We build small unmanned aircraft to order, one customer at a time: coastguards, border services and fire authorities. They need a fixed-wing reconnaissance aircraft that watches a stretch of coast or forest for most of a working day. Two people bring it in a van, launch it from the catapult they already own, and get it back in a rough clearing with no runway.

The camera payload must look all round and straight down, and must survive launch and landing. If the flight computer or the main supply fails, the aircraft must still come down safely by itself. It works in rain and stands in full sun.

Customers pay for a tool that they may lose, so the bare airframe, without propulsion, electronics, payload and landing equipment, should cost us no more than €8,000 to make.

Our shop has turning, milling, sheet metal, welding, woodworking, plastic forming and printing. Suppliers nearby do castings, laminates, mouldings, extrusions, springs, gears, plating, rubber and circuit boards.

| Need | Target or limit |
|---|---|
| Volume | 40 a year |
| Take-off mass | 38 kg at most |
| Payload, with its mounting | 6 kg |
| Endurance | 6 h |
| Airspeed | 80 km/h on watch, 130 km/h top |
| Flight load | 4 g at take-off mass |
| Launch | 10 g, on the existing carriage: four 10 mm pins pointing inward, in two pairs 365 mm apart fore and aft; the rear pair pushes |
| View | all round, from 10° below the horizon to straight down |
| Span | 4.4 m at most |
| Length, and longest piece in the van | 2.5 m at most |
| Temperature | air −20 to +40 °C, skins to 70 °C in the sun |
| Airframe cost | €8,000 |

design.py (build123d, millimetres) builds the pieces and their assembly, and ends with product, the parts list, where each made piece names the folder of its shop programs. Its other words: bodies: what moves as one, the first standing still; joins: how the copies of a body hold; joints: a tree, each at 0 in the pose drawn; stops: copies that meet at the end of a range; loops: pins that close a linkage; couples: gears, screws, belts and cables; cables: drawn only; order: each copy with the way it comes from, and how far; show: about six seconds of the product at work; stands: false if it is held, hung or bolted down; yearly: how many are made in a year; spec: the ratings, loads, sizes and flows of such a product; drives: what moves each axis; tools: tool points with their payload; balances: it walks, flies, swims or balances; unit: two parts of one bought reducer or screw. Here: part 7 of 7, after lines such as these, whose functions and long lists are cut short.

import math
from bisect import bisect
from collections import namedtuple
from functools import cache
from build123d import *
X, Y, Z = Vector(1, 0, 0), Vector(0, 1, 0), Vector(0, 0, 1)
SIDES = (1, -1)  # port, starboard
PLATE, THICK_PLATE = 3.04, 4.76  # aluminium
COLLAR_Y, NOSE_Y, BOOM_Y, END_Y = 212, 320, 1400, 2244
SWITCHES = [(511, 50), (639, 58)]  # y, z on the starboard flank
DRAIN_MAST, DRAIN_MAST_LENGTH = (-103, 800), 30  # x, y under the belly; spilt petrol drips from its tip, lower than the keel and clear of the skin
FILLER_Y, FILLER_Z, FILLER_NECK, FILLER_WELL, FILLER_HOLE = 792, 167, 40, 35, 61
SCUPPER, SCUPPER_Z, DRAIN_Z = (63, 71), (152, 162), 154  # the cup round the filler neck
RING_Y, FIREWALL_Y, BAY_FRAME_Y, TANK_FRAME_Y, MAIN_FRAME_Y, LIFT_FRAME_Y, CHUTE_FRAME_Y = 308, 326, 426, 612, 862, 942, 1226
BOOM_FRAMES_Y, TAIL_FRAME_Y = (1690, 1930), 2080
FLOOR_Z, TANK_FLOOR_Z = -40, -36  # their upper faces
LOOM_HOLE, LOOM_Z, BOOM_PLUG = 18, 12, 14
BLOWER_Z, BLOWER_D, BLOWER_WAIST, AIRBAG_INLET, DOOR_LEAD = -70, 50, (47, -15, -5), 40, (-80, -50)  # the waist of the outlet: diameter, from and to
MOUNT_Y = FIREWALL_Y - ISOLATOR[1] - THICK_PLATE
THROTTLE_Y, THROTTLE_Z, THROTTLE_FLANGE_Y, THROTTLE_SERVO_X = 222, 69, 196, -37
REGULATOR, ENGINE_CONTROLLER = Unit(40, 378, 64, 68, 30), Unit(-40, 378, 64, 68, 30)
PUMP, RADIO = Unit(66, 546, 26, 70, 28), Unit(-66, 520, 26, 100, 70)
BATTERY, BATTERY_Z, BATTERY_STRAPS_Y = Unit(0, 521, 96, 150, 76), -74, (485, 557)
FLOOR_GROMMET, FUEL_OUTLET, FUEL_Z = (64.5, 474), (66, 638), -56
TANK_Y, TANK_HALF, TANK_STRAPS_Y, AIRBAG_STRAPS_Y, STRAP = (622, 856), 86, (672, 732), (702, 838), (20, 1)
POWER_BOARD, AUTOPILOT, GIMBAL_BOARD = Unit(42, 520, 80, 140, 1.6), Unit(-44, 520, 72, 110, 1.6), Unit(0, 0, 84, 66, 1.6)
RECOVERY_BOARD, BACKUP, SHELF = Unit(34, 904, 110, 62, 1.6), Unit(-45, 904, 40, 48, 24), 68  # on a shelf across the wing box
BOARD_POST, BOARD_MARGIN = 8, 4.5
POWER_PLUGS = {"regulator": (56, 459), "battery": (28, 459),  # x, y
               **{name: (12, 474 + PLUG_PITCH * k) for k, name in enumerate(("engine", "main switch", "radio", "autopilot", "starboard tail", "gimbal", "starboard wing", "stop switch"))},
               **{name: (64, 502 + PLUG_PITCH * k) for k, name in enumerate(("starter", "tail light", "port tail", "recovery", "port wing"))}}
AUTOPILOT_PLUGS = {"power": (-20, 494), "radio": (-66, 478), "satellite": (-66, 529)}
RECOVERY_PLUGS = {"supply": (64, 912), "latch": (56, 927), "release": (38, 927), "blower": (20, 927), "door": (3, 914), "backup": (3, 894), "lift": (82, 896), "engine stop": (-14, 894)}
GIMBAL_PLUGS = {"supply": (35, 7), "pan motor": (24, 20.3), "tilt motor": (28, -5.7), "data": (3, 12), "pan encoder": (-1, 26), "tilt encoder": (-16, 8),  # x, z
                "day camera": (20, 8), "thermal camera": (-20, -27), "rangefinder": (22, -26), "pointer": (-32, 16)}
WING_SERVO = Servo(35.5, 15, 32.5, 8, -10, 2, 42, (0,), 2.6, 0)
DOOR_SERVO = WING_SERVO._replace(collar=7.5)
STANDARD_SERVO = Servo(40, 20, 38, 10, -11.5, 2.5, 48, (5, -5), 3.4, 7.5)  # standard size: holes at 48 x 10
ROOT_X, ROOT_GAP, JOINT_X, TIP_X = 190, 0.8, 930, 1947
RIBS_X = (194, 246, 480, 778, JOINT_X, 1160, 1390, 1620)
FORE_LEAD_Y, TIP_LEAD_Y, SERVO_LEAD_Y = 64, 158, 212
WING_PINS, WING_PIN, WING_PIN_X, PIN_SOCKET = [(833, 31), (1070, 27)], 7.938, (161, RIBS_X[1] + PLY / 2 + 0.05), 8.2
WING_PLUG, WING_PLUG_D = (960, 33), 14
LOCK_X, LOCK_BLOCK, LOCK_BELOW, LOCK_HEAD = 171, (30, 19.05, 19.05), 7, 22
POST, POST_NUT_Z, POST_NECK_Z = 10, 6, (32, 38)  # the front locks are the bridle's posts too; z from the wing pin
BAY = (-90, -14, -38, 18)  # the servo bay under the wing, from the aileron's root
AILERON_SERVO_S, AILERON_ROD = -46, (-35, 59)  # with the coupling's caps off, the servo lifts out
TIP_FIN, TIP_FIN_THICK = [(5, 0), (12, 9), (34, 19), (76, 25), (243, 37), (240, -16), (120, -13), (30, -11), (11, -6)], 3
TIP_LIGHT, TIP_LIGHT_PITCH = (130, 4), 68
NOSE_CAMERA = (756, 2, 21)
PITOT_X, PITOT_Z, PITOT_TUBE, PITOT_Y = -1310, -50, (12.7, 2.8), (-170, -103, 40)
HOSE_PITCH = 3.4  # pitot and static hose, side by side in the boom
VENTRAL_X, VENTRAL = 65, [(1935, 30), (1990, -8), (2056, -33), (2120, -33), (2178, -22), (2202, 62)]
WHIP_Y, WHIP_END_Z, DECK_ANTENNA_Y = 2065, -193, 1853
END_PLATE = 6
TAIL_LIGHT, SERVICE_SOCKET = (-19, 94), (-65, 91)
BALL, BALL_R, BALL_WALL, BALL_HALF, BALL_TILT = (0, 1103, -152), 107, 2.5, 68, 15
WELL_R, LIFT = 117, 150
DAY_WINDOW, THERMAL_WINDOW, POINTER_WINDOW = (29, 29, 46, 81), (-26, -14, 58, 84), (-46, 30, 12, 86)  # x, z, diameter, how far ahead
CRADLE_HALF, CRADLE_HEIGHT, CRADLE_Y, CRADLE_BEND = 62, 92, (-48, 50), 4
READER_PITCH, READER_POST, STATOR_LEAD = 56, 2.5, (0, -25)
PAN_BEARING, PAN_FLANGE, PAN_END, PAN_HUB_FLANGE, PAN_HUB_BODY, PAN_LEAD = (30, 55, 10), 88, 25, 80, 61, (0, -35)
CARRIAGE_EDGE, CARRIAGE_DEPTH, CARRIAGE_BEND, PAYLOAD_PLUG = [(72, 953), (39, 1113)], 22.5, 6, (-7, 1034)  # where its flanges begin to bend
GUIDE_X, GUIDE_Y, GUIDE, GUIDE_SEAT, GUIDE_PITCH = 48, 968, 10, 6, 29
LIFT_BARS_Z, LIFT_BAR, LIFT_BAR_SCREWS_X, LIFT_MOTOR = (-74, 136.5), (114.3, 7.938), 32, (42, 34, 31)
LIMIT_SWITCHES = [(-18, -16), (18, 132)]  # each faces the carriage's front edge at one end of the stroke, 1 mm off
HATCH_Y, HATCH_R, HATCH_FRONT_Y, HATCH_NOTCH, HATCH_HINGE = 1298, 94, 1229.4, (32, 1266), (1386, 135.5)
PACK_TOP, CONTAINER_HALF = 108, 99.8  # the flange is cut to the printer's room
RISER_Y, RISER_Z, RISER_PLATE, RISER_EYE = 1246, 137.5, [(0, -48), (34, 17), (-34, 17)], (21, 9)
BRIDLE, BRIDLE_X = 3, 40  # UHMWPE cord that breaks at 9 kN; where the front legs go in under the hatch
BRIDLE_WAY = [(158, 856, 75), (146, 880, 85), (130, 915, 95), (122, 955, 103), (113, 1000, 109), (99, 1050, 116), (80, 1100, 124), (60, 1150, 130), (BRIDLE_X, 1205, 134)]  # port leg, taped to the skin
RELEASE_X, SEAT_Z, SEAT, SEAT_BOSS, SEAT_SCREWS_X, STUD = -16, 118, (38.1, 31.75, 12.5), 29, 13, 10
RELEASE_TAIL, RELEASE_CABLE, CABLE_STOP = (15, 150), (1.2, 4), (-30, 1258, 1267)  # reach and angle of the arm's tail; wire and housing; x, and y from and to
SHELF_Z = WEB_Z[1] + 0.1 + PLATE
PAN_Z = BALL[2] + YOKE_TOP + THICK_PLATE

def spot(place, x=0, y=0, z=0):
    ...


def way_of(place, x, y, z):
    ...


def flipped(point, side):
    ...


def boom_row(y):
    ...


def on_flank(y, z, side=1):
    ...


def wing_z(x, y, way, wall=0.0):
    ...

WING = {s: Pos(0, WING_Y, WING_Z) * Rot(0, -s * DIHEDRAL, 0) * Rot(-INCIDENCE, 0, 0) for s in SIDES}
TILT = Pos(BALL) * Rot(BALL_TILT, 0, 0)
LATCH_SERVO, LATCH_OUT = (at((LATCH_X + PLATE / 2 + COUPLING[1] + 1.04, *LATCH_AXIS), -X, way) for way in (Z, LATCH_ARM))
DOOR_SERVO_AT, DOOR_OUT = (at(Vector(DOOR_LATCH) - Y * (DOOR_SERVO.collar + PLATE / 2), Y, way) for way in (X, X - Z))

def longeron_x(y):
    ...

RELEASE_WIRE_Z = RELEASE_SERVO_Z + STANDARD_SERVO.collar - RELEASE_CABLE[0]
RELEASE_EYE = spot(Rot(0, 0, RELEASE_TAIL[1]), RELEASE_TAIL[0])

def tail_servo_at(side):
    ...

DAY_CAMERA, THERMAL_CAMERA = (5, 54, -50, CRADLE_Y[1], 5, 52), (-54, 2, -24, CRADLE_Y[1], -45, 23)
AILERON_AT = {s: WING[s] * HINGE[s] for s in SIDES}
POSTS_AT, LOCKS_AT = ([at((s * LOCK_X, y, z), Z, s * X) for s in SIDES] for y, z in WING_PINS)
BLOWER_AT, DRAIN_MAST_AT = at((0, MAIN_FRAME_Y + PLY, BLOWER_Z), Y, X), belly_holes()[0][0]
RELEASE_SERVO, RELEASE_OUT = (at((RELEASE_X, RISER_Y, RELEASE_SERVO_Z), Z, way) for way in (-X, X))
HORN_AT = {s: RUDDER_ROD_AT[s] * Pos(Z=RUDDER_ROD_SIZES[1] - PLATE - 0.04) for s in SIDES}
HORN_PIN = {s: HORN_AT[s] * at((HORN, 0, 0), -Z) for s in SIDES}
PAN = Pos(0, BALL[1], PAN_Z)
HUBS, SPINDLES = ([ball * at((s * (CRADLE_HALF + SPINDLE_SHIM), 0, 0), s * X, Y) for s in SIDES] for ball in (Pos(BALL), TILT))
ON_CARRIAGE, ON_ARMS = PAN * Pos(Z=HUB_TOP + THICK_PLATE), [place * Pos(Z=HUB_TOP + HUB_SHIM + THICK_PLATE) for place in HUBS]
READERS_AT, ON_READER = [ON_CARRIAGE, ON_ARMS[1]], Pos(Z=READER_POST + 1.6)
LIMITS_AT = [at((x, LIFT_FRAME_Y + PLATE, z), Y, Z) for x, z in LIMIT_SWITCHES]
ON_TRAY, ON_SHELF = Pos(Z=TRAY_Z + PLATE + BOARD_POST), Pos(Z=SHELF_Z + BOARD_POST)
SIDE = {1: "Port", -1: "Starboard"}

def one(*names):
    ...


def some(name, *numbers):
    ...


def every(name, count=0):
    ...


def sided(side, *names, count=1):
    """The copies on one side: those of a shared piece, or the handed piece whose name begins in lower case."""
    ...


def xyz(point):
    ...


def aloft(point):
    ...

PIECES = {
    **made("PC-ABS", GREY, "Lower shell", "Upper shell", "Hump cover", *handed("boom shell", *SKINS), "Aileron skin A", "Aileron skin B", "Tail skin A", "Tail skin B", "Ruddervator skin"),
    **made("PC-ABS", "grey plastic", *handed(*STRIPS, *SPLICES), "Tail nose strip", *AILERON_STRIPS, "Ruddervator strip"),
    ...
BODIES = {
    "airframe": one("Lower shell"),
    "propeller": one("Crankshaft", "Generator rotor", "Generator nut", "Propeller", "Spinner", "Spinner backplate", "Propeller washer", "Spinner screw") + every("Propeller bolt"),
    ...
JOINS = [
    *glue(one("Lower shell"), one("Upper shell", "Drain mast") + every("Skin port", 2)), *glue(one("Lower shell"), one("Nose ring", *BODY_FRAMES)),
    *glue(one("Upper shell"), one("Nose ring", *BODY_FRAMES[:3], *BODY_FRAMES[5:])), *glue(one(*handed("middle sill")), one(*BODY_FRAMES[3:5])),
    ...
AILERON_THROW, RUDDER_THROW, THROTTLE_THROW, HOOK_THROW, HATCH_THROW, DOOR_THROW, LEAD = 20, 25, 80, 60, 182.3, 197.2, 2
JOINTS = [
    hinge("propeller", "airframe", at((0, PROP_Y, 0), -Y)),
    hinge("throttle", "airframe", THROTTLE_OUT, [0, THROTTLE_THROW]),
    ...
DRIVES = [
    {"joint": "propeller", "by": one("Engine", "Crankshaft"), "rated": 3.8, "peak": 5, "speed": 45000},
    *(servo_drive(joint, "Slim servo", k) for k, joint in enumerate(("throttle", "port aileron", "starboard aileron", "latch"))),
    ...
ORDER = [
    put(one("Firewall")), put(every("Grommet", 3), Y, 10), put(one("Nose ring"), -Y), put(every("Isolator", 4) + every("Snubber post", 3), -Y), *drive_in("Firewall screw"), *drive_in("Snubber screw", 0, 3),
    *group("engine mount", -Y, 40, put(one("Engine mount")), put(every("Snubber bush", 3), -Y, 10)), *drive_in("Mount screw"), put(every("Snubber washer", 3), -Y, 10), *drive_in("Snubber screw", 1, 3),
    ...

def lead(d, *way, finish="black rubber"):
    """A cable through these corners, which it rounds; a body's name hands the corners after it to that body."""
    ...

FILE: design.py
BOARD_Z, LANE, HEAVY = ON_TRAY.position.Z + AUTOPILOT.height, 4.6, 3.8  # HEAVY: a wire of 4 mm2


def rising(plug, z=74):
    return [(*plug, BOARD_Z), (*plug, z)]


def falling(plug, z=74):
    return rising(plug, z)[::-1]


def poles(name, plus):
    """The two pins of an XT60 plug, with the side and the colour of each."""
    x, y = POWER_PLUGS[name]
    return [(x + s * 3.6, y, s, "red rubber" if s == plus else "black rubber") for s in SIDES]


def in_lane(side, column, row, y):
    """A point of the loom that runs through the frames above a longeron."""
    return side * (longeron_x(y) + column * LANE), y, LOOM_Z + row * LANE


def loom(plug, side, column, row, end):
    """From a plug on the tray aft along a lane."""
    start = in_lane(side, column, row, plug[1])
    return [*rising(plug), (*start[:2], 74), start, in_lane(side, column, row, end)]


def from_shelf(name, z=100):
    return [(*RECOVERY_PLUGS[name], ON_SHELF.position.Z + RECOVERY_BOARD.height), (*RECOVERY_PLUGS[name], z)]


def shelf_loom(name, side, end, z=98):
    """From a plug on the recovery board down into a lane, and aft."""
    start = in_lane(side, 0, 1, RECOVERY_PLUGS[name][1] + 3)
    return [*from_shelf(name, z), (*start[:2], z), start, in_lane(side, 0, 1, end)]


def over_boom_joint(d, ahead, side, column, row, *behind):
    """Two leads: along a lane to the socket at the boom joint, and from its plug on through the boom's frames."""
    frames = [(side * (x + column * LANE), BOOM_FRAMES_Y[0] + y, z + row * LANE) for x, y, z in ((90, -100, 56), (44, 90, 72))]
    return [lead(d, *ahead, in_lane(side, column, row, BOOM_Y - BOOM_PLUG)), lead(d, *(in_lane(side, column, row, BOOM_Y + y) for y in (BOOM_PLUG, 30)), *frames, *behind)]


def to_tail(d, plug, side, column, row, *behind):
    return over_boom_joint(d, loom(plug, side, column, row, BOOM_Y)[:-1], side, column, row, *behind)


def to_antenna(column, *behind):
    start = in_lane(-1, column, -1, 504 + 8 * column)
    return over_boom_joint(2.5, [(RADIO.x - RADIO.width / 2, *start[1:]), start], -1, column, -1, *behind)


def on_camber(side, x, y):
    return spot(WING[side], side * x, y, (wing_z(x, y, 1) + wing_z(x, y, -1)) / 2)


def side_leads(s):
    side, plug = SIDE[s].lower(), Vector(s * (ROOT_X + 20), *WING_PLUG)
    spread = lambda k, reach: [plug + Y * 3.2 * k, plug + Y * 3.2 * k + X * s * reach]
    fore = [*spread(-1, 10), *(spot(WING[s], s * (ROOT_X + 30), y, -8) for y in (135, 80)), *(on_camber(s, x, FORE_LEAD_Y) for x in (ROOT_X + 34, RIBS_X[2] + 20))]
    sensor = [on_camber(s, NOSE_CAMERA[0] - 30, 44), *(spot(WING[s], NOSE_CAMERA[0], y, z) for y, z in ((42, 9), (42, 25), (14, 24)))] if s > 0 else [
        on_camber(s, RIBS_X[5], FORE_LEAD_Y), on_camber(s, -PITOT_X, 70), spot(WING[s], PITOT_X, 70, PITOT_Z + 12)]
    return [
        lead(4, *loom(POWER_PLUGS[f"{side} wing"], s, 1, 1, WING_PLUG[0]), (s * (ROOT_X - 40), *WING_PLUG), (s * (ROOT_X - 18), *WING_PLUG)),
        lead(3, *spread(1, 12), *(on_camber(s, x, SERVO_LEAD_Y) for x in (ROOT_X + 34, RIBS_X[3] + 8)), *(spot(AILERON_AT[s], x, -18, 0) for x in (BAY[0] - 20, AILERON_SERVO_S - WING_SERVO.height))),
        lead(2, *spread(0, 50), *(on_camber(s, x, TIP_LEAD_Y) for x in (RIBS_X[2] - 60, RIBS_X[7] + 10)), *(spot(WING[s], s * x, TIP_LIGHT[0] + 12, TIP_LIGHT[1] + 2) for x in (TIP_X - 60, TIP_X + TIP_FIN_THICK))),
        lead(1.5, *fore, *sensor),
        *to_tail(3, POWER_PLUGS[f"{side} tail"], s, 0, 0, (s * 44, WHIP_Y, 72), *(spot(tail_servo_at(s), -10, 0, -STANDARD_SERVO.height - z) for z in (16, 0))),
        *to_antenna(s, (s * 50, BOOM_FRAMES_Y[1], 60), (s * VENTRAL_X, WHIP_Y, 60), (s * VENTRAL_X, WHIP_Y, 20))]


def bridle(s):
    """One front leg, from its eye round the post aft along the hump and in under the hatch, and one strand of the rear leg."""
    (y, z), eye = WING_PINS[0], (s * RISER_EYE[0], RISER_Y + RISER_EYE[1])
    splice = [(LOCK_X + 9.5 * u, y + 9.5 * v, z + sum(POST_NECK_Z) / 2 + 0.6) for u, v in ((0, 1.1), (1.05, 1), (1.05, -1), (-1, -1), (-0.9, 1.1))]
    inside = [(BRIDLE_X, HATCH_FRONT_Y + 3, 134), (BRIDLE_X, HATCH_FRONT_Y + 18, 123), (BRIDLE_X + 4, HATCH_Y - 22, PACK_TOP)]
    return [lead(BRIDLE, *(flipped(point, s) for point in (*splice, *BRIDLE_WAY, *inside)), finish="black fabric"),
            lead(BRIDLE, "riser", (*eye, RISER_Z), (*eye, RISER_Z + 15), (eye[0], eye[1] + 20, RISER_Z + 15), "airframe", (eye[0], eye[1] + 20, PACK_TOP - 1), finish="black fabric")]


def on_ball(*points):
    return [Vector(BALL) + Vector(point) for point in points]


def to_gimbal_board(name, *way):
    """From these points in the ball, the last of them past the cradle's edge, to a plug on the rear face of the board."""
    (u, v), (x, _, z), rear = GIMBAL_PLUGS[name], way[-1], CRADLE_Y[1] + PLATE + BOARD_POST + GIMBAL_BOARD.height
    return ["ball", *(spot(TILT, *point) for point in (*way, (x, rear, z), (u, rear + 20, v), (u, rear, v)))]


def from_slip_ring(name, k):
    """Down the pan spindle and the port arm of the yoke, and in through the tilt spindle."""
    y, z = 2.2 * (k - 1.5), 1.2 * (-1) ** k
    arm = [(0, y / 2, 111), (14, y / 2, 111), (36, y, 104.5), (52, y, 102.3), (77.3, y, 78.5), (79.3, y, 56), (98.3, y, 24), (98.3, y, z)]
    return lead(2, "yoke", (0, BALL[1] + y / 2, SLIP_RING_Z - 10), *on_ball(*arm), *to_gimbal_board(name, (CRADLE_HALF - 5.5, y, z), (CRADLE_HALF - 5.5, y, 52)))


def to_controller(x, z, x_end, y_end):
    """From the engine through a hole in the firewall to the engine controller."""
    return [(x, MOUNT_Y - 12, z), (x, FIREWALL_Y + 14, z), (x_end, y_end, z), (x_end, y_end, FLOOR_Z + ENGINE_CONTROLLER.height)]


SLIP_RING_Z = spot(ON_CARRIAGE * ON_READER).Z
UNIT_TOP = FLOOR_Z + REGULATOR.height
# Rails. 28 V bus, 18 A: generator or ground power through the regulator, and the battery as buffer; each has a 30 A fuse on the power board.
#   The generator's three phases, and both poles of regulator and battery, are single silicone wires of 4 mm2: 60 A for 5 s warm them by 6 K.
#   The battery's switch is a pair of transistors that the main switch holds off, so that a broken switch or lead leaves the bus on.
#   5 V 2 A: power board to the autopilot, which makes 3.3 V. 12 V 3 A, 5 V and 3.3 V: gimbal board, for cameras, encoders and its own logic.
# Each branch has its fuse on the power board and a four-core lead (28 V, return, CAN pair to the autopilot); the servos, lift and blower have their drivers built in.
#   Engine 5 A: engine controller, and from it injector, ignition coil, fuel pump, throttle servo, crank sensor and exhaust probe.
#   Starter: commanded over the CAN pair; 60 A in the windings give 3.2 N m against the decompressed engine. The stop switch (1 A), and in series with it
#   a relay on the recovery board, cut the engine branch and the starter's enable line.
#   Wings 3 A each: aileron servo (1 A peak), position light, and air data sensor or pilot camera, through the root plug; the camera has a video pair to the radio.
#   Tails 2 A each: one servo (1 A peak). Tail light 1 A. These, the antennas' leads and the service socket's part at the boom joint's two plugs.
#   Radio 2 A, with both video pairs, three coaxial leads and a serial lead to the autopilot. Satellite receiver: 5 V and serial from the autopilot.
#   Gimbal 3 A: through the payload plug and the slip ring to the gimbal board, whose two bridges drive the pan and tilt motors (1.5 A peak) and which reads both encoders.
#   Recovery 7 A, or the backup battery: recovery board, with a fuse and a pulse line each for latch, release and door servo (1 A peak) and blower (2.5 A),
#   and with a fuse, the CAN pair and a stow line for the lift's stepper (1 A) and its limit switches.
#   Once armed, it lands the aircraft with no use of the bus or the CAN pair: after 0.5 s without the autopilot's heartbeat it stops the engine and stows the ball (4 s),
#   and 2 s later it opens hatch and door and starts the blower.
CABLES = [
    *(lead(HEAVY, (x, 221, -30), (x, 221, -50), (x, 274, -50), (x, 274, 0), (x, FIREWALL_Y + 14, 0), (22 + x, 362, 5), (22 + x, 362, UNIT_TOP), finish="orange rubber") for x in (-4.4, 0, 4.4)),
    *(lead(HEAVY, (x, 400, UNIT_TOP), (x, 400, 80), *falling((x, y), 80), finish=colour) for x, y, _, colour in poles("regulator", -1)),
    *(lead(HEAVY, (2 * s - 20, 464 + 2 * s, BATTERY_Z + BATTERY.height), (2 * s - 20, 464 + 2 * s, 22), (x, 464 + 2 * s, 22), (x, 420, 22), (x, 420, 80), *falling((x, y), 80), finish=colour)
      for x, y, s, colour in poles("battery", 1)),
    lead(2, *rising(POWER_PLUGS["starter"], 86), (44, 404, 86), (44, 404, UNIT_TOP)),
    lead(1.5, (-28, 464, BATTERY_Z + BATTERY.height), (-28, 464, 14), (16, 404, 14), (16, 404, UNIT_TOP)),  # the pack's thermistor
    lead(4, *rising(POWER_PLUGS["engine"]), (-16, 402, 74), (-16, 402, UNIT_TOP)),
    lead(3, (26, 218, 94), (26, 226, 94), (32, 250, 62), *to_controller(64, 17, -16, 372)),
    lead(2.5, (36, 213, 70), (44, 240, 52), *to_controller(61, 12, -16, 362), finish="green rubber"),
    lead(3, (-58, THROTTLE_Y + WING_SERVO.width / 2, 47), (-58, 238, 47), *to_controller(-64, 16, -52, 372)),
    lead(1.5, (-66, 140, 92), (-66, 140, 98), (-28, 214, 88), (-34, 252, 62), *to_controller(-61, 11, -42, 362), finish="stainless steel"),
    lead(2, (-41, 207, 0), (-54, 207, 0), *to_controller(-68, 8, -64, 362)),
    lead(2.5, (-30, 402, UNIT_TOP), (-30, 402, 4), (0, 436, 6), (56, 440, 6), (60.5, FLOOR_GROMMET[1], 4), (60.5, FLOOR_GROMMET[1], FUEL_Z), (60.5, PUMP.y - PUMP.length / 2, FUEL_Z)),
    lead(5, (FUEL_OUTLET[0], FUEL_OUTLET[1] - 14, FUEL_Z), (PUMP.x, PUMP.y + PUMP.length / 2, FUEL_Z), finish="yellow rubber"),
    lead(5, (-SCUPPER[1] / 2 - 6, FILLER_Y, DRAIN_Z), (-52, FILLER_Y, DRAIN_Z - 6), *((-TANK_HALF - 6, DRAIN_MAST[1], z) for z in (108, -14)), (*DRAIN_MAST, -29), (*DRAIN_MAST, -46),
         *(spot(DRAIN_MAST_AT, z=z) for z in (-20, -8)), finish="yellow rubber"),  # a fuel hose drains the scupper
    lead(5, (67, PUMP.y - PUMP.length / 2, FUEL_Z), (67, FLOOR_GROMMET[1], FUEL_Z), (67, FLOOR_GROMMET[1], -6), (64, 432, 0), (69, FIREWALL_Y + 14, 10), (69, MOUNT_Y - 12, 10), (52, 236, 46), (52, 210, 70), finish="yellow rubber"),
    lead(3, *rising(POWER_PLUGS["autopilot"]), *falling(AUTOPILOT_PLUGS["power"])),

    lead(3, *rising(POWER_PLUGS["radio"]), (-92, POWER_PLUGS["radio"][1], 74), (-92, POWER_PLUGS["radio"][1], 22), (RADIO.x - RADIO.width / 2, POWER_PLUGS["radio"][1], 22)),
    lead(2, *rising(AUTOPILOT_PLUGS["radio"], 70), (-89, AUTOPILOT_PLUGS["radio"][1], 70), (-89, AUTOPILOT_PLUGS["radio"][1], 22), (RADIO.x - RADIO.width / 2, AUTOPILOT_PLUGS["radio"][1], 22)),
    lead(2, *(spot(on_flank(*SWITCHES[0], -1), z=z) for z in (-16, -24)), (-84, SWITCHES[0][0], 72), *falling(POWER_PLUGS["main switch"], 72)),
    lead(2, *(spot(on_flank(*SWITCHES[1], -1), z=z) for z in (-16, -24)), (-102, TANK_FRAME_Y - 14, 54), (-80, 584, 80), *falling(POWER_PLUGS["stop switch"], 80)),
    *side_leads(1), *side_leads(-1),
    *to_antenna(0, (-8, WHIP_Y, 66), (-8, WHIP_Y, boom_row(WHIP_Y)[-1])),
    *to_tail(2.5, AUTOPILOT_PLUGS["satellite"], -1, 1, 0, (-12, DECK_ANTENNA_Y, 90), (-12, DECK_ANTENNA_Y, boom_row(DECK_ANTENNA_Y)[0])),
    *to_tail(2, POWER_PLUGS["tail light"], 1, 0, -1, (TAIL_LIGHT[0], END_Y - 80, TAIL_LIGHT[1]), (TAIL_LIGHT[0], END_Y + END_PLATE - 8, TAIL_LIGHT[1])),
    *over_boom_joint(4, [(66, 376, UNIT_TOP), (66, 376, LOOM_Z - LANE), in_lane(1, -1, -1, BAY_FRAME_Y - 16)], 1, -1, -1,
                     (-10, WHIP_Y + 20, 84), (-30, END_Y - 44, 88), *((SERVICE_SOCKET[0], y, SERVICE_SOCKET[1]) for y in (END_Y - 22, END_Y + END_PLATE - 12))),
    lead(3, *loom(POWER_PLUGS["recovery"], 1, 0, 1, RECOVERY_PLUGS["supply"][1] + 4), (longeron_x(MAIN_FRAME_Y + 54), RECOVERY_PLUGS["supply"][1] + 4, 100), *from_shelf("supply")[::-1]),
    lead(3, *from_shelf("backup", 110), (BACKUP.x + 14, RECOVERY_PLUGS["backup"][1] - 9, 110), (BACKUP.x + 14, RECOVERY_PLUGS["backup"][1] - 9, SHELF_Z + BACKUP.height)),
    lead(3, *shelf_loom("latch", 1, 1176), (136, 1180, 50), (132, 1196, 66), *(spot(LATCH_SERVO, -20, y, -26) for y in (-24, -WING_SERVO.width / 2))),
    lead(3, *shelf_loom("release", -1, 1190), (-110, 1212, 24), (-24, 1214, 24), *(spot(RELEASE_SERVO, 4, 0, -STANDARD_SERVO.height - z) for z in (40, 0))),
    lead(2, *from_shelf("engine stop", 103), (-84, 902, 103), (-longeron_x(918), 918, 84), in_lane(-1, 0, 1, 918), in_lane(-1, 0, 1, 668), (-100, 652, 46), spot(on_flank(*SWITCHES[1], -1), z=-16)),
    lead(3, *from_shelf("lift", 94), (*in_lane(1, -1, 0, 922)[:2], 94), in_lane(1, -1, 0, 922), in_lane(1, -1, 0, GUIDE_Y - 8), (94, GUIDE_Y + 16, 8), (88, GUIDE_Y + 16, -56), (LIFT_MOTOR[0] / 2, GUIDE_Y + 16, -56)),
    lead(1.5, spot(LIMITS_AT[0], 0, 15, 3), (6, LIFT_FRAME_Y + 7, LIMIT_SWITCHES[0][1]), (6, LIFT_FRAME_Y + 7, LIFT_BARS_Z[0] + LIFT_MOTOR[1])),
    lead(1.5, spot(LIMITS_AT[1], 0, 15, 3), (42, LIFT_FRAME_Y + 6, LIMIT_SWITCHES[1][1]), (42, LIFT_FRAME_Y + 6, -20), (14, LIFT_FRAME_Y + 7, -30), (14, LIFT_FRAME_Y + 7, LIFT_BARS_Z[0] + LIFT_MOTOR[1])),
    lead(3, *from_shelf("blower", 104), (-72, 922, 104), (-72, 922, BLOWER_Z), (-44, 896, BLOWER_Z), (-BLOWER_D / 2, 896, BLOWER_Z)),
    lead(3, *from_shelf("door", 108), (DOOR_LEAD[0], 916, 108), (DOOR_LEAD[0], 916, DOOR_LEAD[1]), (DOOR_LEAD[0], TANK_Y[1] - 12, DOOR_LEAD[1]), (-92, 780, -45), (-92, 730, -45),
         spot(DOOR_SERVO_AT, -12, -DOOR_SERVO.width / 2, -26)),
    lead(4, *loom(POWER_PLUGS["gimbal"], -1, -1, 1, 1000), (-108, 1000, 70), (-84, 1020, 74), "carriage", *((PAYLOAD_PLUG[0], PAYLOAD_PLUG[1] - y, SLIP_RING_Z) for y in (34, 14))),
    lead(4, "carriage", *((PAYLOAD_PLUG[0], PAYLOAD_PLUG[1] + y, SLIP_RING_Z + 2.5) for y in (14, 24)), (-5, BALL[1] - 4, SLIP_RING_Z + 3.5)),
    lead(1.5, "carriage", *(spot(PAN, *PAN_LEAD, z) for z in (15.5, SLIP_RING_Z - PAN_Z + 2.3)), (1, BALL[1] - 6, SLIP_RING_Z + 2.3)),
    lead(1.2, "carriage", (0, BALL[1] + 14.5, SLIP_RING_Z), (0, BALL[1] + 14.5, SLIP_RING_Z + 6), (0, BALL[1] + 5, SLIP_RING_Z + 2.1)),
    *(from_slip_ring(name, k) for k, name in enumerate(("data", "pan encoder", "pan motor", "supply"))),
    lead(2, "yoke", *(spot(HUBS[0], *STATOR_LEAD, z) for z in (15.5, 35.8)), *on_ball((98.3, 0, -3.5)), *to_gimbal_board("tilt motor", (CRADLE_HALF - 5.5, 0, -3.5), (CRADLE_HALF - 5.5, 0, -52))),
    lead(1.5, "yoke", *on_ball((-92.2, 0, -13), (-99, 0, -13), (-99, 0, 0)), *to_gimbal_board("tilt encoder", (5.5 - CRADLE_HALF, 0, 0), (5.5 - CRADLE_HALF, 0, 52))),
    lead(2, *to_gimbal_board("pointer", *((POINTER_WINDOW[0] + 2, y, z) for y, z in ((10, 28), (20, 28), (30, 52))))),
    lead(3, *to_gimbal_board("day camera", *((20, 30, DAY_CAMERA[5] + z) for z in (0, 10)))),
    lead(3, *to_gimbal_board("thermal camera", *((-20, 30, THERMAL_CAMERA[4] - z) for z in (0, 10)))),
    lead(3, *to_gimbal_board("rangefinder", *((26, 30, z) for z in (-44, -54)))),
    *(lead(3, *(spot(WING[-1], PITOT_X + s * HOSE_PITCH / 2, y, PITOT_Z) for y in (PITOT_Y[1] + 31, PITOT_Y[2] + 5)), finish="white rubber") for s in SIDES),  # pitot and static hose
    # The bridle's three legs meet over the centre of gravity, so that the aircraft comes down level; the front two take the opening shock.
    # The canopy hangs on them by one three-ring link. At touchdown the release arm pulls the link's pin, which is 8 mm in its loop, through a cable whose housing is sewn along the rear leg
    # and ends on the link: it parts the canopy whichever way that lies. The same stroke frees the stud, so that the riser plate lifts off for repacking.
    *bridle(1), *bridle(-1),
    lead(RELEASE_CABLE[0], "release arm", (RELEASE_X + RELEASE_EYE.X, RISER_Y + RELEASE_EYE.Y, RELEASE_WIRE_Z), "airframe", (CABLE_STOP[0], CABLE_STOP[2] - 5, RELEASE_WIRE_Z), finish="stainless steel"),
    lead(RELEASE_CABLE[1], *((CABLE_STOP[0], CABLE_STOP[2] + y, RELEASE_WIRE_Z) for y in (-5, 15)), (CABLE_STOP[0] - 8, HATCH_Y + 4, PACK_TOP + 1), finish="red rubber"),
]

product = {
    "name": "Reconnaissance aircraft",
    "yearly": 40,
    "pieces": PIECES,
    "bodies": BODIES,
    "joins": JOINS,
    "joints": JOINTS,
    "loops": [{"between": [f"{side.lower()} link", f"{side.lower()} ruddervator"], "at": aloft(HORN_PIN[s].position), "axis": xyz(way_of(HORN_AT[s], 0, 0, 1))} for s, side in SIDE.items()],
    "couples": [{"follows": "lead screw", "drive": "lift", "ratio": -360 / LEAD, "between": one("Lead screw", "Lead nut"), "unit": True}],
    "stops": [{"joint": "lift", "at": 0, "between": one("Guide bush", "Lower lift bar")}, {"joint": "lift", "at": LIFT, "between": one("Carriage", "Upper lift bar")},
              {"joint": "hatch", "at": 0, "between": one("Hatch", "Container")}, {"joint": "hatch", "at": HATCH_THROW, "between": one("Hatch", "Port boom shell")},
              {"joint": "airbag door", "at": 0, "between": one("Airbag door", "Door frame")}, {"joint": "airbag door", "at": DOOR_THROW, "between": one("Airbag door", "Lower shell")},
              {"joint": "riser", "at": 0, "between": one("Riser plate", "Release seat")}],
    "drives": DRIVES,
    "tools": [{"on": "Cradle-1", "at": aloft(BALL), "payload_kg": 6}],
    "cables": CABLES,
    "order": ORDER,
    "balances": True,
    "stands": False,  # it has no undercarriage, and rests on the catapult's carriage
    "show": [
        {"move": {"propeller": 720, "throttle": THROTTLE_THROW, "lift": LIFT}, "seconds": 1, "steady": True},
        {"move": {"propeller": 1440, "port aileron": AILERON_THROW, "starboard aileron": AILERON_THROW, "port tail servo": RUDDER_THROW, "starboard tail servo": RUDDER_THROW, "lift": 0}, "seconds": 1, "steady": True},
        {"move": {"propeller": 2520, "port aileron": -AILERON_THROW, "starboard aileron": -AILERON_THROW, "starboard tail servo": -RUDDER_THROW, "pan": 90, "tilt": 60}, "seconds": 1.5, "steady": True},
        {"move": {"propeller": 3600, "port aileron": 0, "starboard aileron": 0, "port tail servo": 0, "starboard tail servo": 0, "pan": 360, "tilt": 0}, "seconds": 1.5, "steady": True},
        {"move": {"propeller": 3960, "throttle": 0, "lift": LIFT, "latch": HOOK_THROW, "door latch": HOOK_THROW}, "seconds": 1},
        {"move": {"hatch": HATCH_THROW, "airbag door": 100}, "seconds": 0.5},
        {"move": {"release": HOOK_THROW}, "seconds": 0.3},
        {"move": {"riser": 40}, "seconds": 0.3}],
    "spec": {"size": [3940, 2272, None], "grams": 33800, "volts": 28, "hot": {"Silencer-1": 350},  # 38 kg at take-off, less 4.2 kg of fuel
             "loads": [{"joint": "hatch", "newtons": 40},  # the pilot chute's spring
                       {"joint": "airbag door", "newtons": 35},  # the packed bag at 4 g
                       *({"joint": f"{side.lower()} {flap}", "newtons": force} for side in SIDE.values() for flap, force in (("aileron", 60), ("ruddervator", 20))),  # full throw at 130 km/h
                       *({"on": copy, "newtons": 1850, "way": [0, -1, 0]} for copy in some("Launch socket", 3, 4)),  # 10 g on the catapult
                       *({"on": copy, "newtons": 1100, "way": [-s, 0, 0]} for s in SIDES for copy in sided(s, "Wing pin", count=2)[:1]),  # the wing's own mass, likewise
                       {"on": "Cradle-1", "newtons": 590, "way": [0, 1, 0], "at": aloft(BALL)},  # the 6 kg payload, likewise
                       *({"on": copy, "newtons": 1500, "way": [0, 1, 0], "at": aloft(spot(place, z=sum(POST_NECK_Z) / 2))}  # the canopy opening at 130 km/h
                         for copy, place in zip(every("Bridle post", 2), POSTS_AT))]},
}
